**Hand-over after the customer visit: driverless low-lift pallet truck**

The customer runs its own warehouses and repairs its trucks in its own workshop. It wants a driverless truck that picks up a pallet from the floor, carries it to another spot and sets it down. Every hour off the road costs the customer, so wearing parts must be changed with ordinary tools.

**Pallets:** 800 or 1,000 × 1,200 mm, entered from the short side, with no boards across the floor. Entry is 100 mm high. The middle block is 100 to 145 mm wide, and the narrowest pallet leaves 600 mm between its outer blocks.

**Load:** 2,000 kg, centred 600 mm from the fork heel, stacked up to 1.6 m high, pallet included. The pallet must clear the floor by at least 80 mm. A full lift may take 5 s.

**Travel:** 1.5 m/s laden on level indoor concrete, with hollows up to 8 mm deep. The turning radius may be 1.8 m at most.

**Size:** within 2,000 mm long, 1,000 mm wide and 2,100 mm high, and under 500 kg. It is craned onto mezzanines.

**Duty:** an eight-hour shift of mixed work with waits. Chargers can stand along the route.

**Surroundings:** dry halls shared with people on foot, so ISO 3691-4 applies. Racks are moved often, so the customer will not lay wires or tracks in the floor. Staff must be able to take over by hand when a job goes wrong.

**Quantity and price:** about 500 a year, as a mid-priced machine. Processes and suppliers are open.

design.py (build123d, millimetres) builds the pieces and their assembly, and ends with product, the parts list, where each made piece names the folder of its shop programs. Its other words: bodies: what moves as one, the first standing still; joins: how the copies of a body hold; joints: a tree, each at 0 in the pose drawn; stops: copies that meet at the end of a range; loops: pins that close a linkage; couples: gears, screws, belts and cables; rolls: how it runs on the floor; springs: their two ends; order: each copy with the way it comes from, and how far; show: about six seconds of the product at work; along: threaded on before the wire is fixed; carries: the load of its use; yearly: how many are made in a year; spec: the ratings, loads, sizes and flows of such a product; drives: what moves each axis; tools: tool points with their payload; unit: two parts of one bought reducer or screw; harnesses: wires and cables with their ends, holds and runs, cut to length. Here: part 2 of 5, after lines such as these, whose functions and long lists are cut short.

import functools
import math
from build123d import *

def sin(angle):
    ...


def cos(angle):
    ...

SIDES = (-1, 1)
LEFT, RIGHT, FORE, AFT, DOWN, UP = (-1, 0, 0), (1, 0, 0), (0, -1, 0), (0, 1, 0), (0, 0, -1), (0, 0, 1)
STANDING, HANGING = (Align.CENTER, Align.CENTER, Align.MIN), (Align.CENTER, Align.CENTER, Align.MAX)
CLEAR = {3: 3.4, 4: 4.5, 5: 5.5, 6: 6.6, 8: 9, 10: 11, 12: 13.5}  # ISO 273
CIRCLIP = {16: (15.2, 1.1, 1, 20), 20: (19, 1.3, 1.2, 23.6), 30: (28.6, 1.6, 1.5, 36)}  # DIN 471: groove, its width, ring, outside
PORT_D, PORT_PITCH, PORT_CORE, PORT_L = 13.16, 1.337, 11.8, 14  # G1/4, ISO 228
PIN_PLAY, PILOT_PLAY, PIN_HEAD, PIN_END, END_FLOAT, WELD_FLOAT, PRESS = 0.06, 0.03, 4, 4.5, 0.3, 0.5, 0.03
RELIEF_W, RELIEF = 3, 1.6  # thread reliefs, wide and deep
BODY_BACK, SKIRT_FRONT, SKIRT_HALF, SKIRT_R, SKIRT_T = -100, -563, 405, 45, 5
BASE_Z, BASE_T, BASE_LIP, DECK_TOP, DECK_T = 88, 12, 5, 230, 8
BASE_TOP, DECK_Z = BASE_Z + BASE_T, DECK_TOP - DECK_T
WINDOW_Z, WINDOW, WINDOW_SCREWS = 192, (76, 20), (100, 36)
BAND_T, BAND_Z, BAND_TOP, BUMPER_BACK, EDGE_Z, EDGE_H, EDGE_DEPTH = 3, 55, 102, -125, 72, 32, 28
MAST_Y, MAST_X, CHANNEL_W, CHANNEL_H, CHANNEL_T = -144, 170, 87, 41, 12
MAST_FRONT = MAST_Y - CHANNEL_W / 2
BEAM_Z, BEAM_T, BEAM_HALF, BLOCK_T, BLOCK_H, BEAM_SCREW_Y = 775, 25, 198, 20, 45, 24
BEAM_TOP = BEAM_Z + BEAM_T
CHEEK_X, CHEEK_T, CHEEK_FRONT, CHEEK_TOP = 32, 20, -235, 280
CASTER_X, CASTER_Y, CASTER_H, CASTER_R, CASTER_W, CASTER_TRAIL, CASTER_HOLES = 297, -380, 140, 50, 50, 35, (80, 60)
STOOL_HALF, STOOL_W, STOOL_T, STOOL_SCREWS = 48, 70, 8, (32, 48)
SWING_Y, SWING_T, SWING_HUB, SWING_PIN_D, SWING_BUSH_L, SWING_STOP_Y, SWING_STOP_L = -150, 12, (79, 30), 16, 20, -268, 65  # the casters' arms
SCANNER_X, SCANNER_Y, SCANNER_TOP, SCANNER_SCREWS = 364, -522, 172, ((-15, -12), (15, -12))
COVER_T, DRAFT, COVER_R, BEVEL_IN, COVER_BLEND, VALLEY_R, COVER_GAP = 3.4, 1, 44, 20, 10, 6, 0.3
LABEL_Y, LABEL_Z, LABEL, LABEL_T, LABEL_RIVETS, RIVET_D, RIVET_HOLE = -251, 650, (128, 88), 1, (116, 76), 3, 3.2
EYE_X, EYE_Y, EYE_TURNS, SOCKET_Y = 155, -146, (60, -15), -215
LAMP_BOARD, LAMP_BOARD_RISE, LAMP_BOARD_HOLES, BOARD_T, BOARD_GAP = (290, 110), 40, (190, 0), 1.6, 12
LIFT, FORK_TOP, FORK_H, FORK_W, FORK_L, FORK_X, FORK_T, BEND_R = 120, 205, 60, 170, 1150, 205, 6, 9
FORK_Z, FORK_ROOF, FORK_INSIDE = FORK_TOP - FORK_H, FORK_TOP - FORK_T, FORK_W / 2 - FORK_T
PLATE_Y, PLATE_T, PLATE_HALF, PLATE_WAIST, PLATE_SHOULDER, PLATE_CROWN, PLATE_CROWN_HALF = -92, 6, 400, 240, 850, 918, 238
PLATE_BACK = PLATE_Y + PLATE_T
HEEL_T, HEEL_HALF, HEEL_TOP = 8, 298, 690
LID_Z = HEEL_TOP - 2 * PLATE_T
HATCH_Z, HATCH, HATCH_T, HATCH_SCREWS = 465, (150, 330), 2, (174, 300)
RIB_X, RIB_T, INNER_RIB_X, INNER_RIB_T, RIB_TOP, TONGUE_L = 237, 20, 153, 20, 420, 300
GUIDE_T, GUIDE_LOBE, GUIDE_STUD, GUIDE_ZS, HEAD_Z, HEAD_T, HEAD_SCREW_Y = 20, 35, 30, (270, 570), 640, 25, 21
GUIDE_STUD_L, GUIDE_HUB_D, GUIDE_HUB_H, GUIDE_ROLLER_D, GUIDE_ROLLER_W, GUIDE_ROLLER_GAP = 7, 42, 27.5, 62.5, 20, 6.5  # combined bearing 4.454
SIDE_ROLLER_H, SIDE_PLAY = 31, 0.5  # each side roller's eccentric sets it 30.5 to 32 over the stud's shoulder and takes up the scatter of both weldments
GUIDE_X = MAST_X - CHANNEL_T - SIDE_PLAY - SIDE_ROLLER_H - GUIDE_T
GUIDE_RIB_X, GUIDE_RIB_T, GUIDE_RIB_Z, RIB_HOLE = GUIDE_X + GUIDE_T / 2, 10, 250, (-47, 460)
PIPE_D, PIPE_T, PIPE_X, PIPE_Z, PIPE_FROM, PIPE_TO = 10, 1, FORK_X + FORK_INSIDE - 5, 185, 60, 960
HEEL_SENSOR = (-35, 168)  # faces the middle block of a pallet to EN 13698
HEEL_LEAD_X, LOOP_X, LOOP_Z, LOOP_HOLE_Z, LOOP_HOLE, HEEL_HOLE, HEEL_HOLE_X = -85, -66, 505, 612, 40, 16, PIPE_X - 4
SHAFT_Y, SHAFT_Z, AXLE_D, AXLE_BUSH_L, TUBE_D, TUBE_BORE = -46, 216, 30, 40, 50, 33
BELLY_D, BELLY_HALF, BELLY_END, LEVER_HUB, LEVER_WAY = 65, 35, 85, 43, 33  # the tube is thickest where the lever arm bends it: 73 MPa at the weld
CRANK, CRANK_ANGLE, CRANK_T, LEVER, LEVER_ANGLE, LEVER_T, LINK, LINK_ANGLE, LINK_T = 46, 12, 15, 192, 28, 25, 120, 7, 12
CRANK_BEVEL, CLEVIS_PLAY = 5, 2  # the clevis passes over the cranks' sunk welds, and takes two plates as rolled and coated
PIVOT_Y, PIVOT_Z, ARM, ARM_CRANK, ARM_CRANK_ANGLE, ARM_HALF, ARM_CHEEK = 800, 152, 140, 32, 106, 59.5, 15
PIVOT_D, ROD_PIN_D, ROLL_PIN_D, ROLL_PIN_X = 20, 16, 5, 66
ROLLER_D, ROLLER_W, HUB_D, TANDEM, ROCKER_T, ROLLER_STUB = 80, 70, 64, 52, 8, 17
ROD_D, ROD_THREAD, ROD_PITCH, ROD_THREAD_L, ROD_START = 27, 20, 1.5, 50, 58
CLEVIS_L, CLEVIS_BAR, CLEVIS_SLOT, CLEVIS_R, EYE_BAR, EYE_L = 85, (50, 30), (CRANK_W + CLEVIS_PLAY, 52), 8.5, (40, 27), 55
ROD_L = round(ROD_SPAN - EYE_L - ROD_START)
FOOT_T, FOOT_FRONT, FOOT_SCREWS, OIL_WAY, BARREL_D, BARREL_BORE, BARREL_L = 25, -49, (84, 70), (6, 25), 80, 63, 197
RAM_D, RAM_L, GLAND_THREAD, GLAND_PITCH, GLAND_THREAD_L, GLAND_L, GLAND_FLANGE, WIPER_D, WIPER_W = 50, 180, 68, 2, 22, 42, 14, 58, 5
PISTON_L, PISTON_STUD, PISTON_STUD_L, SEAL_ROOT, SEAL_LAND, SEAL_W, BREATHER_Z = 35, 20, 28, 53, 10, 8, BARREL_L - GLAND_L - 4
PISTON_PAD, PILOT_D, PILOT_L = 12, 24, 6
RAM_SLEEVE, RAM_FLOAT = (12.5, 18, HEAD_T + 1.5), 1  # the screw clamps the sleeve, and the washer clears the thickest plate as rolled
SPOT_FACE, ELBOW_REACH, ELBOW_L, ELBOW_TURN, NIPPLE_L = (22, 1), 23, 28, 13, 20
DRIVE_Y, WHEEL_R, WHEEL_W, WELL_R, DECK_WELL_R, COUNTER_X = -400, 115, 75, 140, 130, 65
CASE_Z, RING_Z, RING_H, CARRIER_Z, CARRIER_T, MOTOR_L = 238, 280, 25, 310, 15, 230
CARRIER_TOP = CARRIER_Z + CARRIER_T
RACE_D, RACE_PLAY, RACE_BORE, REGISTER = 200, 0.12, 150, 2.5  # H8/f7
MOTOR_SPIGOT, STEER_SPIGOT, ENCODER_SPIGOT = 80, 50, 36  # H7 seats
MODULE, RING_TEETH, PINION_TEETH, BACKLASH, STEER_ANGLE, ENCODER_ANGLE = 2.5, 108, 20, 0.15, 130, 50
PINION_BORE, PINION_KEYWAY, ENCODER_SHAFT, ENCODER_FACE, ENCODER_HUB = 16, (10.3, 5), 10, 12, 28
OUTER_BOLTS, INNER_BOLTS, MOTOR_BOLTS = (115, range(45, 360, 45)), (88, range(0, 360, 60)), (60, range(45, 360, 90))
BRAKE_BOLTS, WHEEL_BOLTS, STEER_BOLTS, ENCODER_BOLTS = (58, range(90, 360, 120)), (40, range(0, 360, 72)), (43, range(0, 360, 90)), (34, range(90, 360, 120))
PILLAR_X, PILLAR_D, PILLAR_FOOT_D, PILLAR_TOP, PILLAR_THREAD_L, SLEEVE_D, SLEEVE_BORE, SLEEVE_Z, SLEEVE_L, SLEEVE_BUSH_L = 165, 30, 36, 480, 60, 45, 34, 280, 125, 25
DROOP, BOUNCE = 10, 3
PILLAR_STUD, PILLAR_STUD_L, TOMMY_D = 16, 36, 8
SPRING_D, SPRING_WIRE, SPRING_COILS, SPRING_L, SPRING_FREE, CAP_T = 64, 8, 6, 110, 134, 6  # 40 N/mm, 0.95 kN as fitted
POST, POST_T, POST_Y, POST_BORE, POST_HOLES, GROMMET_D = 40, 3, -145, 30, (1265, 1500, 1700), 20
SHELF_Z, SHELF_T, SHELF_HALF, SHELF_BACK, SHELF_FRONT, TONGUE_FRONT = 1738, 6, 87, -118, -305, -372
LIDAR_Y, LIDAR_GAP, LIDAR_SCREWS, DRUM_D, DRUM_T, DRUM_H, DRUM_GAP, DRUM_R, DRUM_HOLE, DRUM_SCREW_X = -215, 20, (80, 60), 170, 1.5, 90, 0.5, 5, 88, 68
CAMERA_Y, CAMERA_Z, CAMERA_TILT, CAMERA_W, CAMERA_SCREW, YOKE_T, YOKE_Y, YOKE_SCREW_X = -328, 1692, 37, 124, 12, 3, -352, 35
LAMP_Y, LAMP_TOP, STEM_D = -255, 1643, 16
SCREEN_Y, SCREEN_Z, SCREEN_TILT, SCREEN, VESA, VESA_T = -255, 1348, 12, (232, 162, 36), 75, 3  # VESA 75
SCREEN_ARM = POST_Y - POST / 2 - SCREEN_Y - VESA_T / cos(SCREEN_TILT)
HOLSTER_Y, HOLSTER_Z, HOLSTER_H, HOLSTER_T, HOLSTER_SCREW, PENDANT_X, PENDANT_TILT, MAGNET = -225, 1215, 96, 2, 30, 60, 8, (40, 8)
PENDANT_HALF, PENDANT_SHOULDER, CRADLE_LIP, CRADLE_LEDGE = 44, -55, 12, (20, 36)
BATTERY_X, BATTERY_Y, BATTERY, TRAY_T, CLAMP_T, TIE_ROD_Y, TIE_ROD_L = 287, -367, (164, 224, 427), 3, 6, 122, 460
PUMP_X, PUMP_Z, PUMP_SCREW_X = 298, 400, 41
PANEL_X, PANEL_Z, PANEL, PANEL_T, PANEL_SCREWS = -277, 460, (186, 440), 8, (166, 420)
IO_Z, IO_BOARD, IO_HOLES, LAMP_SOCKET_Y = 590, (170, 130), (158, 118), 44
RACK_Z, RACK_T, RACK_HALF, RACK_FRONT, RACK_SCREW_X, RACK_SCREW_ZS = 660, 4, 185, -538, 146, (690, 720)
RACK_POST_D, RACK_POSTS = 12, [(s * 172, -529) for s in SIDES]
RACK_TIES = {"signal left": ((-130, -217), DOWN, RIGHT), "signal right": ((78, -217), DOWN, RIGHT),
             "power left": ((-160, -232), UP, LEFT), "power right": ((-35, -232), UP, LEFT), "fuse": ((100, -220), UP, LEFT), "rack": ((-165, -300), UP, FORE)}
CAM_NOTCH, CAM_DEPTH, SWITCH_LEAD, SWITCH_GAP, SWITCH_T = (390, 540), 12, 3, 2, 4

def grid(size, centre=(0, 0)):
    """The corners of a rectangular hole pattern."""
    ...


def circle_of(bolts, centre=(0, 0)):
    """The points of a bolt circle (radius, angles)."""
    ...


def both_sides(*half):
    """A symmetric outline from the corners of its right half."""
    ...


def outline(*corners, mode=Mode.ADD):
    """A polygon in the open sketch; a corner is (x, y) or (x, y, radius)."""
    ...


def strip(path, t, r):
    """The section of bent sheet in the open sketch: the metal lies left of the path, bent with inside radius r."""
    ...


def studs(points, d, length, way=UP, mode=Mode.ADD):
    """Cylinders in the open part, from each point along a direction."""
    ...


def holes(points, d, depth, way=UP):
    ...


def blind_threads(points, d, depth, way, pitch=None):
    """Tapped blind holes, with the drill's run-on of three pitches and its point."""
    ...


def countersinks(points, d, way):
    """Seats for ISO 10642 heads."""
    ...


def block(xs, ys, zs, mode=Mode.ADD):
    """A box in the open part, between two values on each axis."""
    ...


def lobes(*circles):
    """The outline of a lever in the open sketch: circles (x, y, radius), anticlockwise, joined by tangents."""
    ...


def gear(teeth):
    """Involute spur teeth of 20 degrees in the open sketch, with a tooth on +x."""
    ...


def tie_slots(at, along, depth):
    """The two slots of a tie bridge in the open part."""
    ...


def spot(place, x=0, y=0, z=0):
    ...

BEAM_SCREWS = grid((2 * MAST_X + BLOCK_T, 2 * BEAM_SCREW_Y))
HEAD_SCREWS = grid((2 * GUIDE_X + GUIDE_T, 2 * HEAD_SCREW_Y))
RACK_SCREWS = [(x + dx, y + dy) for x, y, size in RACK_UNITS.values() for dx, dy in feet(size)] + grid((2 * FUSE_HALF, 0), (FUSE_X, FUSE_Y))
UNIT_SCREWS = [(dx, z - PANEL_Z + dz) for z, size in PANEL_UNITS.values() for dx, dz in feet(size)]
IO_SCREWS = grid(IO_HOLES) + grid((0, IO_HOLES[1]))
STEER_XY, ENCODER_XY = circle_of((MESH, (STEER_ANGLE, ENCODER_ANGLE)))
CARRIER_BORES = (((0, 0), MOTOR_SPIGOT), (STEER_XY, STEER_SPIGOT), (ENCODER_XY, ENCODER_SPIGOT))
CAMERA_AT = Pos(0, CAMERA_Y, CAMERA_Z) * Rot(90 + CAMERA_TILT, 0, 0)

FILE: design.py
def make_heel_plate():
    notch = RIB_X + RIB_T - FORK_X
    with BuildPart() as p:
        with BuildSketch(Plane.XZ):
            outline(*both_sides((FORK_X - notch, FORK_Z), (FORK_X - notch, FORK_ROOF), (FORK_X + notch, FORK_ROOF), (FORK_X + notch, FORK_Z), (HEEL_HALF, FORK_Z, 4), (HEEL_HALF, HEEL_TOP, 10)))
            with Locations((0, FORK_Z)):  # way of the lever arm's hub
                RectangleRounded(LEVER_WAY, 2 * (SHAFT_Z + 28 - FORK_Z), 6, mode=Mode.SUBTRACT)
            with Locations((0, HATCH_Z)):  # for the hand that ties the sensors' leads
                RectangleRounded(*HATCH, 25, mode=Mode.SUBTRACT)
            with Locations(*grid(HATCH_SCREWS, (0, HATCH_Z))):
                Circle(2.5, mode=Mode.SUBTRACT)
            with Locations(*[(s * HEEL_HOLE_X, PIPE_Z) for s in SIDES]):
                Circle(HEEL_HOLE / 2, mode=Mode.SUBTRACT)
            with Locations(HEEL_SENSOR):
                Circle(9, mode=Mode.SUBTRACT)
        extrude(amount=HEEL_T)
    return p.part


def make_hatch_cover():
    with BuildPart() as p:
        with BuildSketch():
            RectangleRounded(HATCH_SCREWS[0] + 20, HATCH[1] + 20, 8)
        extrude(amount=HATCH_T)
        holes(grid(HATCH_SCREWS), CLEAR[5], HATCH_T)
    return p.part


def rib_corners():
    """A heel rib from the foot of its tongue, which lies under the fork's roof, round to its top."""
    return [(60, FORK_Z + 4), (TONGUE_L, FORK_ROOF - 20), (TONGUE_L, FORK_ROOF), (-HEEL_T, FORK_ROOF), (-HEEL_T, RIB_TOP), (PLATE_BACK, RIB_TOP)]


def make_bearing_rib():
    with BuildPart() as p:
        with BuildSketch(Plane.YZ):
            outline(*rib_corners(), (PLATE_BACK, FORK_Z + 4))
            with Locations((SHAFT_Y, SHAFT_Z)):
                Circle(AXLE_D / 2, mode=Mode.SUBTRACT)
        extrude(amount=RIB_T / 2, both=True)
    return p.part


def make_inner_rib():
    room = TUBE_D / 2 + 3
    with BuildPart() as p:
        with BuildSketch(Plane.YZ):
            outline(*rib_corners(), (PLATE_BACK, SHAFT_Z + room), (SHAFT_Y + room, SHAFT_Z + room, room), (SHAFT_Y + room, FORK_Z + 4))
        extrude(amount=INNER_RIB_T / 2, both=True)
    return p.part


def make_guide_rib():  # carries the guide plate on through the box to the heel plate
    with BuildPart() as p:
        with BuildSketch(Plane.YZ):
            outline((PLATE_BACK, GUIDE_RIB_Z), (-HEEL_T, GUIDE_RIB_Z), (-HEEL_T, LID_Z), (PLATE_BACK, LID_Z))
            with Locations(RIB_HOLE):
                Circle(HEEL_HOLE / 2, mode=Mode.SUBTRACT)
        extrude(amount=GUIDE_RIB_T / 2, both=True)
    return p.part


def make_carriage_lid():
    with BuildPart() as p:
        Box(2 * HEEL_HALF - 20, -HEEL_T - PLATE_BACK, PLATE_T, align=STANDING)
    return p.part


def make_guide_plate():
    foot, front = GUIDE_ZS[0] - GUIDE_LOBE, MAST_Y - GUIDE_LOBE
    with BuildPart() as p:
        with BuildSketch(Plane.YZ):  # each edge of the notch covers one lift switch at its end of the stroke
            outline((PLATE_Y, foot), (PLATE_Y, HEAD_Z), (front, HEAD_Z), (front, CAM_NOTCH[1]), (front + CAM_DEPTH, CAM_NOTCH[1], 5),
                    (front + CAM_DEPTH, CAM_NOTCH[0], 5), (front, CAM_NOTCH[0]), (front, foot, 25))
            with Locations(*[(MAST_Y, z) for z in GUIDE_ZS]):
                Circle(GUIDE_STUD / 2, mode=Mode.SUBTRACT)
        extrude(amount=GUIDE_T / 2, both=True)
        blind_threads([(0, MAST_Y + s * HEAD_SCREW_Y, HEAD_Z) for s in SIDES], 10, 20, DOWN)
    return p.part


def make_carriage_head():
    with BuildPart() as p:
        with BuildSketch():
            RectangleRounded(2 * (GUIDE_X + GUIDE_T), 2 * GUIDE_LOBE + 6, 5)  # flush with the guide plates, to pass between the channels
        extrude(amount=HEAD_T)
        holes(HEAD_SCREWS, CLEAR[10], HEAD_T)
        Hole(RAM_SLEEVE[1] / 2 + RAM_FLOAT)  # the ram finds its own place, so the rollers take the side load
    return p.part


# Lift linkage
def make_lever_tube():
    half, seat = RIB_X - 0.5, AXLE_D / 2 + 2
    with BuildPart() as p:
        with BuildSketch(Plane.XZ):
            end = [(BELLY_D / 2, BELLY_HALF), (TUBE_D / 2, BELLY_END), (TUBE_D / 2, half - 0.5), (TUBE_D / 2 - 0.5, half),
                   (seat + 0.5, half), (seat, half - 0.5), (seat, half - AXLE_BUSH_L), (TUBE_BORE / 2, half - AXLE_BUSH_L)]
            outline(*end, *[(r, -z) for r, z in reversed(end)])
        revolve(axis=Axis.Z)
    return p.part


def make_crank():
    with BuildPart() as p:
        with BuildSketch(Plane.YZ):
            lobes((0, 0, 34), (0, -CRANK, 19))
            Circle(TUBE_D / 2 + 0.15, mode=Mode.SUBTRACT)
            with Locations((0, -CRANK)):
                Circle(PIVOT_D / 2 + 1.5, mode=Mode.SUBTRACT)
        extrude(amount=CRANK_T / 2, both=True)
        bore = p.faces().sort_by(Axis.X)[-1].inner_wires().sort_by(SortBy.LENGTH)[-1]
        chamfer(bore.edges(), CRANK_BEVEL)  # weld groove, on the outside of each pair
    return p.part


def make_lever_arm():
    with BuildPart() as p:
        with BuildSketch(Plane.YZ):
            lobes((0, 0, LEVER_HUB), (-LEVER, 0, 20))
            Circle(BELLY_D / 2 + 0.15, mode=Mode.SUBTRACT)
            with Locations((-LEVER, 0)):
                Circle(PIVOT_D / 2 + 1.5, mode=Mode.SUBTRACT)
        extrude(amount=LEVER_T / 2, both=True)
    return p.part


def make_link():
    with BuildPart() as p:
        with BuildSketch(Plane.YZ):
            lobes((0, 0, 20), (0, LINK, 20))
            Circle(PIVOT_D / 2, mode=Mode.SUBTRACT)
            with Locations((0, LINK)):
                Circle(PIVOT_D / 2 + 1.5, mode=Mode.SUBTRACT)
        extrude(amount=LINK_T / 2, both=True)
    return p.part


def make_clevis():
    (wide, high), (slot, deep) = CLEVIS_BAR, CLEVIS_SLOT
    with BuildPart() as p:
        with BuildSketch():
            outline(*both_sides((slot / 2, deep, CLEVIS_R), (slot / 2, -high / 2), (wide / 2, -high / 2), (wide / 2, CLEVIS_L)))
        extrude(amount=high / 2, both=True)
        holes([(-wide / 2, 0)], PIVOT_D, wide, RIGHT)
        holes([(0, CLEVIS_L)], ROD_THREAD, CLEVIS_L - deep + 8, FORE)
    return p.part


def make_push_rod():
    thread, r = ROD_THREAD / 2, ROD_D / 2
    with BuildPart() as p:
        with BuildSketch(Plane.XZ):
            outline((0, 0), (r, 0), (r, ROD_L - ROD_THREAD_L), (thread, ROD_L - ROD_THREAD_L), (thread, ROD_L - 1.2), (thread - 1.2, ROD_L), (0, ROD_L))
        revolve(axis=Axis.Z)
    return p.part


def make_rod_eye():
    wide, high = EYE_BAR
    with BuildPart() as p:
        block((-wide / 2, wide / 2), (-EYE_L, 14), (-high / 2, high / 2))
        holes([(-wide / 2, 0)], ROD_PIN_D + 2, wide, RIGHT)
    return p.part


def arm_layers(stock=0):
    """The roller arm from its middle outward, as (from, to, lobes): bridge, hubs and cheeks."""
    pivot, pin = (0, 0, 18), (ARM_CRANK * cos(ARM_CRANK_ANGLE), ARM_CRANK * sin(ARM_CRANK_ANGLE), 14)
    gap, inside = EYE_BAR[0] / 2 + 0.5, ARM_HALF - ARM_CHEEK
    return [(0, gap, [(25, 0, 11), (32, 0, 11)]), (gap, inside, [pivot, (32, 0, 13), pin]), (inside, ARM_HALF + stock, [pivot, (ARM, 0, 18), pin])]


def arm_casting(stock=0):
    """The arm without its holes, with stock for milling on the outside of both cheeks."""
    with BuildPart() as p:
        for start, end, circles in arm_layers(stock):
            with BuildSketch(Plane.YZ.offset(start), Plane.YZ.offset(-end)):
                lobes(*circles)
            extrude(amount=end - start)
        bridge = p.faces().filter_by(lambda f: abs(f.center().X) < 0.01)
        fillet(bridge.edges().filter_by(Axis.X, reverse=True), 1.5)
    return p.part


def make_roller_arm():
    with BuildPart() as p:
        add(arm_casting())
        holes([(-ARM_HALF, 0, 0)], PIVOT_D + 3, 2 * ARM_HALF, RIGHT)
        holes([(-ARM_HALF, ARM, 0)], PIVOT_D, 2 * ARM_HALF, RIGHT)
        holes([(-ARM_HALF, ARM_CRANK * cos(ARM_CRANK_ANGLE), ARM_CRANK * sin(ARM_CRANK_ANGLE))], ROD_PIN_D, 2 * ARM_HALF, RIGHT)
    return p.part


def make_rocker_plate():
    with BuildPart() as p:
        with BuildSketch(Plane.YZ):
            SlotCenterToCenter(2 * TANDEM, 40)
            Circle(PIVOT_D / 2, mode=Mode.SUBTRACT)
            with Locations(*grid((2 * TANDEM, 0))):
                Circle(ROLLER_STUB / 2, mode=Mode.SUBTRACT)
        extrude(amount=ROCKER_T / 2, both=True)
    return p.part


def make_roller_axle():
    shoulder, stub = ROLLER_W / 2 + 1, (ROLLER_STUB + PRESS) / 2
    with BuildPart() as p:
        with BuildSketch(Plane.XZ):  # seats for bearings 6204
            end = [(10, shoulder - 0.5), (9.5, shoulder), (stub, shoulder), (stub, shoulder + ROCKER_T - 0.6), (stub - 0.6, shoulder + ROCKER_T), (0, shoulder + ROCKER_T)]
            outline(*end, *[(r, -z) for r, z in reversed(end)])
        revolve(axis=Axis.Z)
    return p.part


def clip_end(d, face):
    """The profile of a pin's end, with the circlip's groove just past the given face."""
    r, (groove, width, _, _), z = (d - PIN_PLAY) / 2, CIRCLIP[d], face + END_FLOAT
    return [(r, z), (groove / 2, z), (groove / 2, z + width), (r, z + width), (r, z + PIN_END - 0.8), (r - 0.8, z + PIN_END), (0, z + PIN_END)]


def headed_pin(d, grip):
    """The head bears on z = 0."""
    head = d / 2 + 2.5
    with BuildPart() as p:
        with BuildSketch(Plane.XZ):
            outline((0, -PIN_HEAD), (head, -PIN_HEAD), (head, 0), ((d - PIN_PLAY) / 2, 0), *clip_end(d, grip))
        revolve(axis=Axis.Z)
    return p.part


def make_rocker_pin():
    return headed_pin(PIVOT_D, 2 * ARM_HALF)


def make_rod_pin():
    return headed_pin(ROD_PIN_D, 2 * ARM_HALF)


def make_clevis_pin():
    return headed_pin(PIVOT_D, CLEVIS_BAR[0])


def make_caster_pin():
    return headed_pin(SWING_PIN_D, 2 * STOOL_HALF + WELD_FLOAT)


def make_link_pin():
    return headed_pin(PIVOT_D, LEVER_T + 1 + 2 * LINK_T)


def make_anchor_pin():
    return headed_pin(PIVOT_D, 2 * (CHEEK_X + CHEEK_T) + WELD_FLOAT)


def make_pivot_pin():
    with BuildPart() as p:
        Cylinder((PIVOT_D - PIN_PLAY) / 2, FORK_W)
        chamfer(p.edges().filter_by(GeomType.CIRCLE), 0.8)
        holes([(-PIVOT_D / 2, 0, ROLL_PIN_X)], ROLL_PIN_D, PIVOT_D, RIGHT)
    return p.part


def make_lever_axle():
    with BuildPart() as p:
        with BuildSketch(Plane.XZ):
            end = clip_end(AXLE_D, RIB_X + RIB_T + WELD_FLOAT / 2)
            outline(*end, *[(r, -z) for r, z in reversed(end)])
        revolve(axis=Axis.Z)
    return p.part


# Lift cylinder
def make_cylinder_foot():
    with BuildPart() as p:
        with BuildSketch():
            outline(*both_sides((CHEEK_X + CHEEK_T, FOOT_FRONT, 4), (CHEEK_X + CHEEK_T, BODY_BACK - MAST_Y + 3, 4)))
        extrude(amount=FOOT_T)
        holes(grid(FOOT_SCREWS), CLEAR[8], FOOT_T)
        holes([(0, FOOT_FRONT, FOOT_T / 2)], PORT_D, PORT_L, AFT)  # G1/4 port, ISO 1179-1
        holes([(0, FOOT_FRONT, FOOT_T / 2)], *SPOT_FACE, AFT)  # the elbow's O-ring seals on this face
        holes([(0, FOOT_FRONT, FOOT_T / 2)], PORT_CORE, OIL_WAY[1] + 5, AFT)
        holes([(0, FOOT_FRONT + OIL_WAY[1], FOOT_T)], OIL_WAY[0], FOOT_T / 2, DOWN)
    return p.part


def make_cylinder_barrel():
    r, bore, thread, floor = BARREL_D / 2, BARREL_BORE / 2, GLAND_THREAD / 2, BARREL_L - GLAND_THREAD_L - 4
    with BuildPart() as p:
        with BuildSketch(Plane.XZ):  # M68 x 2, then a cone that leads the seal in
            outline((bore, 0), (r, 0), (r, BARREL_L), (thread, BARREL_L), (thread, floor), (thread - 1, floor), (bore, floor - 4))
        revolve(axis=Axis.Z)
        holes([(0, 0, BREATHER_Z)], 5, r, FORE)
    return p.part


def make_gland():
    bore, spigot, thread, r, seat = RAM_D / 2, (BARREL_BORE - PILOT_PLAY) / 2, GLAND_THREAD / 2, BARREL_D / 2 - 1, GLAND_FLANGE - WIPER_W
    with BuildPart() as p:
        with BuildSketch(Plane.XZ):  # the spigot centres it in the honed bore; seat for a wiper 50 x 58 x 5
            outline((bore + 0.6, -GLAND_L), (spigot - 0.6, -GLAND_L), (spigot, 0.6 - GLAND_L), (spigot, -GLAND_THREAD_L), (thread - 1.5, -GLAND_THREAD_L),
                    (thread, 1.5 - GLAND_THREAD_L), (thread, -RELIEF_W), (thread - RELIEF, -RELIEF_W), (thread - RELIEF, 0), (r, 0), (r, GLAND_FLANGE - 1), (r - 1, GLAND_FLANGE),
                    (WIPER_D / 2, GLAND_FLANGE), (WIPER_D / 2, seat), (bore, seat), (bore, 0.6 - GLAND_L))
        revolve(axis=Axis.Z)
        holes([(s * thread, 0, GLAND_FLANGE) for s in SIDES], 5, 6, DOWN)  # for the pin spanner
    return p.part


def make_ram():
    with BuildPart() as p:
        Cylinder((RAM_D - PIN_PLAY) / 2, RAM_L, align=HANGING)
        chamfer(p.edges().filter_by(GeomType.CIRCLE), 1.5)
        blind_threads([(0, 0)], 12, 24, DOWN)
        blind_threads([(0, 0, -RAM_L)], PISTON_STUD, PISTON_STUD_L + 4, UP)
        holes([(0, 0, -RAM_L)], PILOT_D, PILOT_L + 1)  # centres the piston
    return p.part


def make_piston():
    r, stud, root, face = BARREL_BORE / 2 - 0.05, PISTON_STUD / 2, SEAL_ROOT / 2, PISTON_PAD - PISTON_L
    pilot = (PILOT_D - PILOT_PLAY) / 2
    with BuildPart() as p:
        with BuildSketch(Plane.XZ):  # groove for a U-cup 63 x 53 x 7; the pad below keeps the oil way open and the lands off the foot's weld
            outline((0, -PISTON_L), (15, -PISTON_L), (15, face), (r - 1, face), (r, face + 1), (r, -SEAL_LAND - SEAL_W), (root, -SEAL_LAND - SEAL_W), (root, -SEAL_LAND),
                    (r, -SEAL_LAND), (r, -1), (r - 1, 0), (pilot, 0), (pilot, PILOT_L - 0.5), (pilot - 0.5, PILOT_L), (stud - RELIEF, PILOT_L),
                    (stud - RELIEF, PILOT_L + RELIEF_W), (stud, PILOT_L + RELIEF_W), (stud, PISTON_STUD_L - 2), (stud - 2, PISTON_STUD_L), (0, PISTON_STUD_L))
        revolve(axis=Axis.Z)
    return p.part


# Drive carrier and steering
def make_drive_carrier():
    with BuildPart() as p:
        with BuildSketch():
            lobes((0, 0, 108), (PILLAR_X, 0, 34), (*ENCODER_XY, 42), (*STEER_XY, 52), (-PILLAR_X, 0, 34))
        extrude(amount=CARRIER_T)
        with BuildSketch():  # the register centres the slewing race on the motor and sets both meshes
            Circle(RACE_D / 2)
            Circle(RACE_BORE / 2 - 1, mode=Mode.SUBTRACT)
        extrude(amount=REGISTER, mode=Mode.SUBTRACT)
        for at, d in CARRIER_BORES:
            holes([at], d, CARRIER_T)
        holes(grid((2 * PILLAR_X, 0)), SLEEVE_D + 0.3, CARRIER_T)
        holes(circle_of(INNER_BOLTS) + circle_of(MOTOR_BOLTS), CLEAR[8], CARRIER_T)
        holes(circle_of(STEER_BOLTS, STEER_XY), 6, CARRIER_T)
        holes(circle_of(ENCODER_BOLTS, ENCODER_XY), 4, CARRIER_T)
    return p.part


def make_guide_sleeve():
    with BuildPart() as p:
        Cylinder(SLEEVE_D / 2, SLEEVE_L, align=STANDING)
        Hole(SLEEVE_BORE / 2)
        chamfer(p.edges().filter_by(GeomType.CIRCLE), 0.5)
    return p.part


def make_pillar():
    foot, r, shoulder, top = PILLAR_FOOT_D / 2, (PILLAR_D - PIN_PLAY) / 2, SLEEVE_Z - DROOP - BASE_TOP, PILLAR_TOP - BASE_TOP
    with BuildPart() as p:
        with BuildSketch(Plane.XZ):  # M16 through the base plate, M20 for the preload nuts
            outline((0, -PILLAR_STUD_L), (PILLAR_STUD / 2 - 1.5, -PILLAR_STUD_L), (PILLAR_STUD / 2, 1.5 - PILLAR_STUD_L), (PILLAR_STUD / 2, 0),
                    (foot, 0), (foot, shoulder), (r, shoulder), (r, top - PILLAR_THREAD_L - 1), (r - 1, top - PILLAR_THREAD_L),
                    (10, top - PILLAR_THREAD_L), (10, top - 2), (8, top), (0, top))
        revolve(axis=Axis.Z)
        holes([(-foot, 0, shoulder - 20)], TOMMY_D, PILLAR_FOOT_D, RIGHT)  # for the bar that holds it against the nuts
    return p.part


def make_spring_cap():
    stop, bore = SLEEVE_Z + SLEEVE_L + BOUNCE - CARRIER_TOP - SPRING_L, PILLAR_D / 2 + 0.5
    with BuildPart() as p:
        with BuildSketch(Plane.XZ):  # the skirt guides the spring and is the upper stop
            outline((bore, stop), (SLEEVE_D / 2 - 1, stop), (SLEEVE_D / 2, stop + 1), (SLEEVE_D / 2, 0), (SPRING_D / 2, 0), (SPRING_D / 2, CAP_T), (10.5, CAP_T), (10.5, -8), (bore, -8))
        revolve(axis=Axis.Z)
    return p.part


def make_drive_spring():
    with BuildPart() as p:
        Cylinder(SPRING_D / 2, SPRING_L, align=STANDING)
        Hole(SPRING_D / 2 - SPRING_WIRE)
    return p.part


def make_steering_pinion():
    with BuildPart() as p:
        with BuildSketch():
            gear(PINION_TEETH)
            Circle(PINION_BORE / 2, mode=Mode.SUBTRACT)
            Rectangle(*PINION_KEYWAY, align=(Align.MIN, Align.CENTER), mode=Mode.SUBTRACT)  # DIN 6885 keyway
        extrude(amount=RING_H)
    return p.part


def make_encoder_pinion():
    with BuildPart() as p:
        with BuildSketch():
            gear(PINION_TEETH)
        extrude(amount=ENCODER_FACE)
        Cylinder(ENCODER_HUB / 2, ENCODER_FACE, align=HANGING)
        Hole(ENCODER_SHAFT / 2)
        holes([(0, 0, -ENCODER_FACE / 2)], 4, ENCODER_HUB / 2, RIGHT)
    return p.part


# Post
def make_top_beam():
    with BuildPart() as p:
        with BuildSketch():
            RectangleRounded(2 * BEAM_HALF, CHANNEL_W, 5)
        extrude(amount=BEAM_T)
        holes([(0, POST_Y - MAST_Y)], POST_BORE, BEAM_T)
        holes(grid((2 * EYE_X, 0), (0, EYE_Y - MAST_Y)), 12, BEAM_T)
        holes(BEAM_SCREWS, CLEAR[10], BEAM_T)
        countersinks([(x, y, BEAM_T) for x, y in BEAM_SCREWS], 10, DOWN)
    return p.part


def post_section():
    RectangleRounded(POST, POST, 2 * POST_T)
    RectangleRounded(POST - 2 * POST_T, POST - 2 * POST_T, POST_T, mode=Mode.SUBTRACT)


def make_post():
    with BuildPart() as p:
        with BuildSketch():
            post_section()
        extrude(amount=SHELF_Z - BEAM_TOP)
        holes([(0, -POST / 2, z - BEAM_TOP) for z in POST_HOLES], GROMMET_D, POST_T, AFT)
        holes([(POST / 2, 0, HOLSTER_Z + s * HOLSTER_SCREW - BEAM_TOP) for s in SIDES], 3, POST_T, LEFT)
    return p.part


def make_screen_arm():
    with BuildPart() as p:
        with BuildSketch():
            post_section()
        extrude(amount=SCREEN_ARM + POST)
        split(bisect_by=Plane(Pos(0, 0, SCREEN_ARM) * Rot(-SCREEN_TILT, 0, 0)), keep=Keep.BOTTOM)
        holes([(0, -POST / 2, SCREEN_ARM / 2)], 5, POST_T, AFT)  # vent
    return p.part


def make_screen_plate():  # VESA 75
    with BuildPart() as p:
        with BuildSketch():
            RectangleRounded(VESA + 20, VESA + 20, 8)
        extrude(amount=VESA_T)
        holes(grid((VESA, VESA)), CLEAR[4], VESA_T)
    return p.part


def make_shelf():
    tongue = CAMERA_W / 2 + YOKE_T
    with BuildPart() as p:
        with BuildSketch():
            outline(*both_sides((tongue, TONGUE_FRONT, 5), (tongue, SHELF_FRONT, 5), (SHELF_HALF, SHELF_FRONT, 8), (SHELF_HALF, SHELF_BACK, 8)))
        extrude(amount=SHELF_T)
        holes([(0, POST_Y)], POST_BORE, SHELF_T)
        holes(grid(LIDAR_SCREWS, (0, LIDAR_Y)), CLEAR[5], SHELF_T)
        holes(grid((2 * DRUM_SCREW_X, 0), (0, LIDAR_Y)) + grid((2 * YOKE_SCREW_X, 0), (0, YOKE_Y)), 4, SHELF_T)
        holes([(0, LAMP_Y)], CLEAR[8], SHELF_T)
    return p.part


def make_lidar_drum():
    with BuildPart() as p:
        with BuildSketch(Plane.XZ):
            strip([(DRUM_HOLE / 2, -DRUM_T), (DRUM_D / 2, -DRUM_T), (DRUM_D / 2, DRUM_H - DRUM_GAP)], DRUM_T, DRUM_R)
        revolve(axis=Axis.Z)
        holes(grid((2 * DRUM_SCREW_X, 0)), CLEAR[4], DRUM_T, DOWN)
    return p.part


def make_camera_yoke():
    half, neck = CAMERA_W / 2 + YOKE_T, 2 * YOKE_T + 2
    ear = lambda along, across: (spot(CAMERA_AT, 0, along, across)[1] - YOKE_Y, spot(CAMERA_AT, 0, along, across)[2] - SHELF_Z)
    with BuildPart() as p:
        with BuildSketch(Plane.XZ):
            strip([(half, -90), (half, 0), (-half, 0), (-half, -90)], YOKE_T, YOKE_T)
        extrude(amount=70, both=True)
        with BuildSketch(Plane.YZ):
            outline((20, 0), (-20, 0), (-20, -neck - 8), (*ear(-26, 20), 5), (*ear(-26, -20), 5), (20, -neck))
            with Locations(*[ear(s * CAMERA_SCREW, 0) for s in SIDES]):
                Circle(CLEAR[4] / 2, mode=Mode.SUBTRACT)
        extrude(amount=half, both=True, mode=Mode.INTERSECT)
        holes(grid((2 * YOKE_SCREW_X, 0)), CLEAR[4], YOKE_T, DOWN)
    return p.part


def make_lamp_stem():
    length = SHELF_Z - LAMP_TOP
    with BuildPart() as p:
        Cylinder(STEM_D / 2, length, align=STANDING)
        blind_threads([(0, 0)], 8, 16, UP)
        blind_threads([(0, 0, length)], 8, 16, DOWN)
    return p.part


def make_holster():
    depth = POST_Y - HOLSTER_Y - HOLSTER_T
    with BuildPart() as p:
        with BuildSketch():
            strip([(0, 14), (0, -depth), (PENDANT_X + 10, -depth)], HOLSTER_T, HOLSTER_T)
        extrude(amount=HOLSTER_H / 2, both=True)
        holes([(0, 0, s * HOLSTER_SCREW) for s in SIDES], CLEAR[3], HOLSTER_T, RIGHT)
    return p.part


def make_pendant_cradle():  # the pendant's shoulder stands on the ledge, between two lips
    half, ledge = PENDANT_HALF + 0.5 + HOLSTER_T, PENDANT_SHOULDER - HOLSTER_T
    with BuildPart() as p:
        with BuildSketch(Plane.XZ):
            strip([(-half, CRADLE_LIP), (-half, -HOLSTER_T), (half, -HOLSTER_T), (half, CRADLE_LIP)], HOLSTER_T, HOLSTER_T)
        extrude(amount=34, both=True)
        with BuildSketch(Plane.YZ.offset(CRADLE_LEDGE[0])):
            strip([(ledge, CRADLE_LIP), (ledge, -HOLSTER_T), (0, -HOLSTER_T)], HOLSTER_T, HOLSTER_T)
        extrude(amount=CRADLE_LEDGE[1] - CRADLE_LEDGE[0], dir=RIGHT)
    return p.part


# Carriers of the electrics
def make_control_plate():
    with BuildPart() as p:
        with BuildSketch():
            RectangleRounded(*PANEL, 5)
        extrude(amount=-PANEL_T)
        holes(grid(PANEL_SCREWS), CLEAR[6], PANEL_T, DOWN)
        holes(UNIT_SCREWS, 4, PANEL_T, DOWN)
        holes([(x, y + IO_Z - PANEL_Z) for x, y in IO_SCREWS], 3, PANEL_T, DOWN)
    return p.part


def make_pack_plate():
    pack = grid((2 * PUMP_SCREW_X, 0), (PUMP_X + PANEL_X, PANEL_Z - PUMP_Z))
    with BuildPart() as p:
        with BuildSketch():
            RectangleRounded(*PANEL, 5)
        extrude(amount=PANEL_T)
        holes(grid(PANEL_SCREWS), CLEAR[6], PANEL_T)
        holes(pack, CLEAR[10], PANEL_T)
        countersinks([(x, y, PANEL_T) for x, y in pack], 10, DOWN)
    return p.part


def make_io_board():
    with BuildPart() as p:
        Box(*IO_BOARD, BOARD_T, align=STANDING)
        holes(IO_SCREWS, 3.2, BOARD_T)
    return p.part

def make_computer_rack():
    top = RACK_SCREW_ZS[1] - RACK_Z + 10
    with BuildPart() as p:
        with BuildSketch(Plane.YZ):
            strip([(RACK_FRONT, 0), (MAST_FRONT, 0), (MAST_FRONT, top)], RACK_T, RACK_T)
        extrude(amount=RACK_HALF, both=True)
        with BuildSketch(Plane.XZ.offset(-MAST_FRONT)):
            with Locations((0, top)):
                RectangleRounded(2 * RACK_SCREW_X - 40, 2 * (top - 20), 8)
            with Locations(*[(s * RACK_SCREW_X, z - RACK_Z) for s in SIDES for z in RACK_SCREW_ZS]):
                Circle(CLEAR[6] / 2)
        extrude(amount=RACK_T, mode=Mode.SUBTRACT)
        for at, _, along in RACK_TIES.values():
            tie_slots(at, along, RACK_T)
        holes(RACK_SCREWS, 4, RACK_T)
        holes(RACK_POSTS, CLEAR[6] + 0.4, RACK_T)
    return p.part


def make_battery_tray():
    half = BATTERY[0] / 2 + TRAY_T + 0.5
    with BuildPart() as p:
        with BuildSketch(Plane.XZ):
            strip([(-half, 40), (-half, 0), (half, 0), (half, 40)], TRAY_T, TRAY_T)
        extrude(amount=TIE_ROD_Y + 9, both=True)
        holes(grid((0, 2 * TIE_ROD_Y)), CLEAR[8], TRAY_T)
    return p.part


def make_battery_clamp():
    with BuildPart() as p:
        with BuildSketch():
            RectangleRounded(40, 2 * TIE_ROD_Y + 22, 6)
        extrude(amount=CLAMP_T)
        holes(grid((0, 2 * TIE_ROD_Y)), CLEAR[8], CLAMP_T)
    return p.part


# Standard parts
def shank_and_socket(d, length, top, key):
    Cylinder(d / 2, length, align=HANGING)
    extrude(Plane.XY.offset(top) * Face(Wire.make_polygon(circle_of((key / 2 / cos(30), range(0, 360, 60))))), amount=-0.35 * d, mode=Mode.SUBTRACT)


@functools.cache
def make_cap_screw(d, length):  # ISO 4762
    with BuildPart() as p:
        Cylinder({3: 5.5, 4: 7, 5: 8.5, 6: 10, 8: 13, 10: 16, 12: 18}[d] / 2, d, align=STANDING)
        shank_and_socket(d, length, d, 0.8 * d)
    return p.part


@functools.cache
def make_button_screw(d, length):  # ISO 7380
    with BuildPart() as p:
        Cylinder({3: 5.7, 4: 7.6, 5: 9.5, 6: 10.5}[d] / 2, 0.55 * d, align=STANDING)
        chamfer(p.edges().sort_by(Axis.Z)[-1], 0.4 * d)
        shank_and_socket(d, length, 0.55 * d, 0.6 * d)
    return p.part


@functools.cache
def make_countersunk_screw(d, length):  # ISO 10642
    with BuildPart() as p:
        Cone(d / 2, 1.12 * d, 0.62 * d, align=HANGING)
        shank_and_socket(d, length, 0, 0.6 * d)
    return p.part


def make_hex_bolt(d, length, across, high):  # ISO 4017
    with BuildPart() as p:
        with BuildSketch():
            RegularPolygon(across / 2, 6, major_radius=False)
        extrude(amount=high)
        Cylinder(d / 2, length, align=HANGING)
    return p.part


@functools.cache
def make_nut(d, across, high):
    with BuildPart() as p:
        with BuildSketch():
            RegularPolygon(across / 2, 6, major_radius=False)
            Circle(d / 2, mode=Mode.SUBTRACT)
        extrude(amount=high)
    return p.part


@functools.cache
def make_hex_spacer(d, across, high):
    """Tapped at the top, with a 6 mm stud below."""
    with BuildPart() as p:
        with BuildSketch():
            RegularPolygon(across / 2, 6, major_radius=False)
        extrude(amount=high)
        Cylinder(d / 2, 6, align=HANGING)
        holes([(0, 0, high)], d, 9, DOWN)
    return p.part


@functools.cache
def make_ring(bore, outside, length):
    """A bush, washer, spacer, seal or bearing ring."""
    with BuildPart() as p:
        Cylinder(outside / 2, length, align=STANDING)
        Hole(bore / 2)
    return p.part


def make_tie_rod():
    with BuildPart() as p:
        Cylinder(4, TIE_ROD_L, align=HANGING)
    return p.part


def make_set_screw():  # ISO 4026
    with BuildPart() as p:
        shank_and_socket(4, 10, 0, 2)
    return p.part


def make_rivet():
    grip = LABEL_T + COVER_T
    with BuildPart() as p:
        Cylinder(RIVET_D / 2, grip, align=HANGING)
        studs([(0, 0, 0), (0, 0, -grip - 1.8)], 5.2, 1.8)
        rims = p.edges().sort_by(Axis.Z)
        fillet([rims[0], rims[-1]], 1.4)
    return p.part


def make_magnet():
    with BuildPart() as p:
        Cylinder(MAGNET[0] / 2, MAGNET[1], align=STANDING)
    return p.part


@functools.cache
def make_circlip(d):  # DIN 471
    groove, _, thick, outside = CIRCLIP[d]
    with BuildPart() as p:
        with BuildSketch():
            Circle(outside / 2)
            Circle(groove / 2, mode=Mode.SUBTRACT)
            Rectangle(outside, 3, align=(Align.MIN, Align.CENTER), mode=Mode.SUBTRACT)
        extrude(amount=thick)
    return p.part


def make_breather():
    with BuildPart() as p:
        with BuildSketch():
            RegularPolygon(4, 6, major_radius=False)
        extrude(amount=4)
        Cylinder(2.5, 6, align=HANGING)
        Hole(1)
    return p.part


@functools.cache
def make_grommet(hole, wall):
    r = hole / 2
    with BuildPart() as p:
        with BuildSketch(Plane.XZ):
            outline((r - 2, 2), (r + 2, 2), (r + 2, 0), (r, 0), (r, -wall), (r + 1, -wall), (r, -wall - 2), (r - 2, -wall - 2))
        revolve(axis=Axis.Z)
    return p.part


def make_pipe_bush():
    with BuildPart() as p:
        Cylinder(PIPE_D / 2 - 0.5, 1.5, align=STANDING)
        Cylinder(PIPE_D / 2 - PIPE_T + 0.02, 8, align=HANGING)
        Hole(PIPE_D / 2 - PIPE_T - 0.7)
    return p.part


def make_tie_mount():
    with BuildPart() as p:
        Box(20, 20, 1.5, align=STANDING)
        Box(10, 10, 5, align=STANDING)
        block((-3, 3), (-5, 5), (1.5, 3.5), Mode.SUBTRACT)
    return p.part


def make_lifting_eye():  # DIN 580 M12
    with BuildPart() as p:
        Cylinder(15, 6, align=STANDING)
        Cone(13, 7, 12, align=STANDING)
        with Locations((0, 0, 29)):
            Torus(21, 6, rotation=(90, 0, 0))
        Cylinder(6, 20, align=HANGING)
    return p.part


# Bought running gear
def make_caster_plate():
    with BuildPart() as p:
        with BuildSketch():
            RectangleRounded(105, 85, 10)
        extrude(amount=-6)
        Cylinder(35, 16, align=HANGING)
        holes([(0, 0, -16)], 50.1, 8)
        holes(grid(CASTER_HOLES), CLEAR[8], 6, DOWN)
    return p.part


def make_caster_fork():
    axle = CASTER_R - CASTER_H
    with BuildPart() as p:
        studs([(0, 0, -24)], 84, 7.9)
        studs([(0, 0, -24)], 50, 15.9)
        with BuildSketch(Plane.YZ.offset(CASTER_W / 2 + 2), Plane.YZ.offset(-CASTER_W / 2 - 7)):
            outline((-25, -24), (CASTER_TRAIL - 10, axle - 14, 10), (CASTER_TRAIL + 20, axle - 14, 10), (26, -24))
        extrude(amount=5)
        studs([(-CASTER_W / 2 - 8, CASTER_TRAIL, axle)], 15, CASTER_W + 16, RIGHT)
    return p.part


def make_caster_wheel():
    with BuildPart() as p:
        Cylinder(CASTER_R, CASTER_W)
        fillet(p.edges().filter_by(GeomType.CIRCLE), 5)
        Cylinder(14, CASTER_W + 3.6)
        Hole(7.55)
    return p.part


def make_roller_hub():
    half, seat = ROLLER_W / 2, (47 - PRESS / 2) / 2
    with BuildPart() as p:
        with BuildSketch(Plane.XZ):  # N7 seats for bearings 6204
            end = [(HUB_D / 2, half), (seat + 0.5, half), (seat, half - 0.5), (seat, half - 14), (20, half - 14)]
            outline(*end, *[(r, -z) for r, z in reversed(end)])
        revolve(axis=Axis.Z)
    return p.part


def make_roller_tread():
    with BuildPart() as p:
        Cylinder(ROLLER_D / 2, ROLLER_W)
        chamfer(p.edges().filter_by(GeomType.CIRCLE), 2)
        Hole(HUB_D / 2)
    return p.part


def make_guide_stud():
    """The weld-in stud of a combined bearing 4.454; its nose holds the side roller."""
    with BuildPart() as p:
        Cylinder((GUIDE_STUD - PILOT_PLAY) / 2, GUIDE_STUD_L, align=HANGING)  # welded in its hole from behind
        Cylinder(GUIDE_HUB_D / 2, GUIDE_HUB_H, align=STANDING)
        Cylinder(10, SIDE_ROLLER_H, align=STANDING)
    return p.part


def make_drive_wheel():
    half = WHEEL_W / 2
    with BuildPart() as p:
        with BuildSketch(Plane.XZ):
            outline((20, -10), (80, -10), (85, -half), (WHEEL_R, -half, 8), (WHEEL_R, half, 8), (85, half), (80, 5), (20, 5))
        revolve(axis=Axis.Z)
        holes([(x, y, -10) for x, y in circle_of(WHEEL_BOLTS)], CLEAR[10], 15)
    return p.part


def make_gear_case():
    with BuildPart() as p:
        with BuildSketch(Plane.YZ.offset(42)):
            with Locations((0, WHEEL_R)):
                Circle(70)
                Rectangle(110, CASE_Z - WHEEL_R, align=(Align.CENTER, Align.MIN))
        extrude(amount=66)
        fillet(p.faces().sort_by(Axis.X)[-1].edges().filter_by(lambda e: e.center().Z < CASE_Z - 1), 8)
        studs([(0, 0, CASE_Z)], 250, RING_Z - CASE_Z)
        studs([(0, 0, RING_Z)], RACE_D - PILOT_PLAY, REGISTER)  # spigot in the slewing gear
        holes([(42, 0, WHEEL_R)], 40.1, 60, RIGHT)  # taper roller bearings and lip seal of the wheel shaft
        holes([(52, 0, WHEEL_R)], 124, 38, RIGHT)
        holes([(COUNTER_X, 0, WHEEL_R)], 20.1, RING_Z - WHEEL_R - 3)
        holes([(COUNTER_X, 0, CASE_Z + 8)], 108, 24)
        holes([(0, 0, CASE_Z + 8)], 33, RING_Z - CASE_Z)  # a lip seal only: the input pinion is carried by the motor's shaft
        holes([(x, y, CASE_Z) for x, y in circle_of(OUTER_BOLTS)], CLEAR[8], RING_Z - CASE_Z)
    return p.part


def make_wheel_shaft():
    with BuildPart() as p:
        studs([(0, 0, -10)], 40, 111.9)
        studs([(0, 0, 5)], 110, 20)
        studs([(0, 0, COUNTER_X + 10.5)], 120, 12)  # crown wheel
        holes([(x, y, 5) for x, y in circle_of(WHEEL_BOLTS)], 10, 20)
    return p.part


def make_countershaft():
    with BuildPart() as p:
        studs([(0, 0, WHEEL_R + 42)], 20, RING_Z - WHEEL_R - 45.1)  # its lower end is the bevel pinion
        studs([(0, 0, CASE_Z + 10)], 103, 20)  # helical wheel
    return p.part


def make_input_pinion():
    with BuildPart() as p:
        studs([(0, 0, CASE_Z + 8.1)], 26, 24)
        studs([(0, 0, CASE_Z + 32)], 32, 32)
        holes([(0, 0, CASE_Z + 36)], 19, 28)
        block((0, 12.3), (-3, 3), (CASE_Z + 36, CASE_Z + 64), Mode.SUBTRACT)  # DIN 6885 keyway
    return p.part


def make_slewing_gear():
    with BuildPart() as p:
        with BuildSketch():
            gear(RING_TEETH)
            Circle(RACE_D / 2, mode=Mode.SUBTRACT)
        extrude(amount=RING_H)
        holes(circle_of(OUTER_BOLTS), 8, 20)
    return p.part


def make_slewing_race():
    with BuildPart() as p:
        Cylinder((RACE_D - RACE_PLAY) / 2, RING_H + 1 + REGISTER, align=HANGING)  # its top is the spigot in the carrier
        Hole(RACE_BORE / 2)
        holes(circle_of(INNER_BOLTS), 8, 20, DOWN)
    return p.part


def make_traction_motor():
    with BuildPart() as p:
        with BuildSketch():
            Circle(75)
            with PolarLocations(75, 24, 7.5):
                Rectangle(10, 8, mode=Mode.SUBTRACT)  # cooling ribs
        extrude(amount=MOTOR_L)
        Cylinder((MOTOR_SPIGOT - PILOT_PLAY) / 2, 4, align=HANGING)
        block((-100, -60), (-35, 35), (MOTOR_L - 60, MOTOR_L - 5))  # terminal box
        holes([(0, 0, -4)], 25.1, MOTOR_L + 4)
        holes([(0, 0, 30)], 82, MOTOR_L - 70)
        holes(circle_of(MOTOR_BOLTS), 8, 20)
        holes([(x, y, MOTOR_L) for x, y in circle_of(BRAKE_BOLTS)], 6, 15, DOWN)
    return p.part


def make_traction_rotor():
    end = CASE_Z + 36 - CARRIER_TOP
    with BuildPart() as p:
        studs([(0, 0, end)], 19, MOTOR_L + 20 - end)
        block((0, 12), (-3, 3), (end, end + 26))
        studs([(0, 0, -8)], 25, MOTOR_L + 8)
        studs([(0, 0, 30.1)], 80, MOTOR_L - 70.2)
        block((0, 12), (-3, 3), (MOTOR_L + 1, MOTOR_L + 18))
    return p.part


def make_brake():
    with BuildPart() as p:
        Cylinder(66, 45, align=STANDING)
        chamfer(p.edges().sort_by(Axis.Z)[-1], 2)
        holes([(0, 0, 4)], 100, 12.2)
        Hole(18.05)
        holes(circle_of(BRAKE_BOLTS), CLEAR[6], 45)
        studs([(0, -60, 30)], 8, 45, FORE)  # hand-release lever
    return p.part


def make_brake_disc():
    with BuildPart() as p:
        studs([(0, 0, 1)], 36, 19)
        studs([(0, 0, 4.1)], 96, 12)
        Hole(9.5)
        block((0, 12.3), (-3, 3), (0, 20), Mode.SUBTRACT)  # DIN 6885 keyway
    return p.part


def make_steering_motor():
    with BuildPart() as p:
        Cylinder(50, 10, align=STANDING)
        Cylinder(35, 85, align=STANDING)
        Cylinder((STEER_SPIGOT - PILOT_PLAY) / 2, 5, align=HANGING)
        with BuildSketch(Plane.XY.offset(85)):
            RectangleRounded(60, 60, 8)
        extrude(amount=120)
        holes([(0, 0, -5)], 22.1, 45)
        holes(circle_of(STEER_BOLTS), CLEAR[6], 10)
    return p.part


def make_steering_shaft():
    with BuildPart() as p:
        studs([(0, 0, 0.5)], PINION_BORE - 0.03, RING_H)
        studs([(0, 0, RING_H)], 22, CARRIER_TOP - RING_Z - RING_H + 39.9)
        block((0, 10), (-2.48, 2.48), (2, RING_H - 2))  # DIN 6885 key
        holes([(0, 0)], 5, 15)
    return p.part


def make_encoder():
    with BuildPart() as p:
        Cylinder(39, 4, align=STANDING)
        Cylinder(29, 50, align=STANDING)
        Cylinder((ENCODER_SPIGOT - PILOT_PLAY) / 2, 10, align=HANGING)
        holes([(0, 0, -10)], 10.1, 30)
        holes(circle_of(ENCODER_BOLTS), CLEAR[4], 4)
    return p.part


def make_encoder_shaft():
    with BuildPart() as p:
        studs([(0, 0, -44)], 10, 63.9)
        block((4, 5), (-5, 5), (-44, -30), Mode.SUBTRACT)
    return p.part


# Bought sensors and controls
def make_contact_edge():
    half, front = SKIRT_HALF + BASE_LIP + BAND_T, SKIRT_FRONT - BASE_LIP - BAND_T
    with BuildPart() as p:
        with BuildLine():
            FilletPolyline((half, BUMPER_BACK), (half, front), (-half, front), (-half, BUMPER_BACK), radius=SKIRT_R + BASE_LIP + BAND_T)
        with BuildSketch(Plane.XZ.offset(-BUMPER_BACK)):
            outline((half, -EDGE_H / 2), (half + EDGE_DEPTH, -EDGE_H / 2, 14), (half + EDGE_DEPTH, EDGE_H / 2, 14), (half, EDGE_H / 2))
        sweep()
    return p.part


def make_corner_scanner():
    with BuildPart() as p:
        with BuildSketch():
            RectangleRounded(50, 50, 10)
        extrude(amount=-32)
        with Locations((0, 0, -32)):
            Cone(19, 23, 36, align=HANGING)
        holes(SCANNER_SCREWS, 5, 15, DOWN)
    return p.part


def make_low_camera():
    with BuildPart() as p:
        with BuildSketch():
            RectangleRounded(WINDOW_SCREWS[0] + 14, WINDOW_SCREWS[1] + 12, 5)
        extrude(amount=-20)
        with BuildSketch():
            RectangleRounded(WINDOW[0] - 2, WINDOW[1] - 2, 5)
        extrude(amount=SKIRT_T - 2)
        holes([(x, 0, SKIRT_T - 2) for x in (-25, 0, 25)], 10, 1, DOWN)
        holes(grid(WINDOW_SCREWS), 4, 9, DOWN)
    return p.part


def make_charging_plate():
    with BuildPart() as p:
        with BuildSketch(Plane.YZ):
            RectangleRounded(150, 60, 6)
        extrude(amount=10)
        for s in SIDES:
            block((10, 13), (-52, 52), (s * 6, s * 24))
        holes([(0, s * 65) for s in SIDES], CLEAR[5], 10, RIGHT)
    return p.part


@functools.cache
def make_barrel_sensor(d):
    with BuildPart() as p:
        Cylinder(d / 2, 34, align=HANGING)
        Cylinder(d / 2 - 2, 40, align=HANGING)
    return p.part


def make_lidar():
    with BuildPart() as p:
        with BuildSketch():
            RectangleRounded(106, 106, 14)
        extrude(amount=68)
        block((-20, 20), (50, 76), (46, 66))  # sockets
        with BuildSketch(Plane.XZ):
            outline((0, 68), (43, 68), (43, 82), (42, 82), (40, 126), (37, 126), (37, 134, 3), (0, 134))
        revolve(axis=Axis.Z)
        holes(grid(LIDAR_SCREWS), 5, 12)
    return p.part


def make_depth_camera():
    with BuildPart() as p:
        with BuildSketch(Plane.YZ):
            RectangleRounded(54, 40, 6)
        extrude(amount=CAMERA_W / 2, both=True)
        with BuildSketch(Plane.XY.offset(20)):
            SlotOverall(100, 28)
        extrude(amount=-1, mode=Mode.SUBTRACT)
        holes([(x, 0, 19) for x in (-34, 0, 34)], 16, 1.5, DOWN)
        for s in SIDES:
            holes(grid((0, 2 * CAMERA_SCREW), (s * CAMERA_W / 2, 0)), 4, 9, (-s, 0, 0))
    return p.part


def make_arc_lamp():
    """A finned lamp in its stirrup, with an M8 stud on top."""
    with BuildPart() as p:
        with BuildSketch(Plane.XY.offset(-80)):
            RectangleRounded(76, 70, 16)
        extrude(amount=66)
        fillet(p.edges().group_by(Axis.Z)[-1], 10)
        with Locations(*[(x, 0, -14) for x in range(-24, 25, 12)]):
            Box(5, 70, 14, align=HANGING, mode=Mode.SUBTRACT)
        with BuildSketch(Plane.XZ):
            strip([(41, -58), (41, 0), (-41, 0), (-41, -58)], 3, 14)
        extrude(amount=12, both=True)
        studs([(-45, 0, -46)], 13, 90, RIGHT)
        Cylinder(4, 12, align=STANDING)
    return p.part


def make_arc_lens():
    with BuildPart() as p:
        with BuildSketch():
            RectangleRounded(76, 70, 16)
        extrude(amount=-7)
        fillet(p.edges().group_by(Axis.Z)[0], 3)
    return p.part


def make_screen():
    wide, high, deep = SCREEN
    with BuildPart() as p:
        with BuildSketch():
            RectangleRounded(wide, high, 8)
        extrude(amount=deep)
        chamfer(p.edges().group_by(Axis.Z)[-1], 2)
        with Locations((0, 0, deep)):
            Box(wide - 24, high - 26, 2, align=HANGING, mode=Mode.SUBTRACT)
        with Locations(*[(s * 88, high / 2, deep / 2) for s in SIDES]):
            Box(28, 8, 16)  # case clips
        holes(grid((VESA, VESA)), 4, 9)
    return p.part


def make_screen_glass():
    with BuildPart() as p:
        Box(SCREEN[0] - 26.2, SCREEN[1] - 28.2, 1.5, align=STANDING)
    return p.part


def make_pendant():
    with BuildPart() as p:
        with BuildSketch():
            outline((-PENDANT_HALF, 56, 18), (-PENDANT_HALF, -42, 12), (-28, -60, 12), (-25, -165, 9), (5, -165, 9),
                    (10, PENDANT_SHOULDER, 10), (PENDANT_HALF, PENDANT_SHOULDER, 14), (PENDANT_HALF, 56, 18))
        extrude(amount=32)
        fillet(p.edges().group_by(Axis.Z)[0], 3)
        fillet(p.edges().group_by(Axis.Z)[-1], 7)
        studs([(x, y, 32) for x, y in grid((36, 30), (0, 18))], 16, 2)
        with BuildSketch(Plane.XY.offset(32)):
            with Locations((0, -26)):
                SlotOverall(34, 12)
        extrude(amount=2)
        holes([(-10, -165, 14)], 12, 10, AFT)
        holes([(0, 0)], MAGNET[0] + 0.1, MAGNET[1])
    return p.part


def make_pendant_boot():
    with BuildPart() as p:
        with BuildSketch(Plane.XZ):
            outline((0, -8), (6, -8), (6, 0), (10, 0), (10, 16), (8, 18), (4.5, 60), (0, 60))
        revolve(axis=Axis.Z)
    return p.part
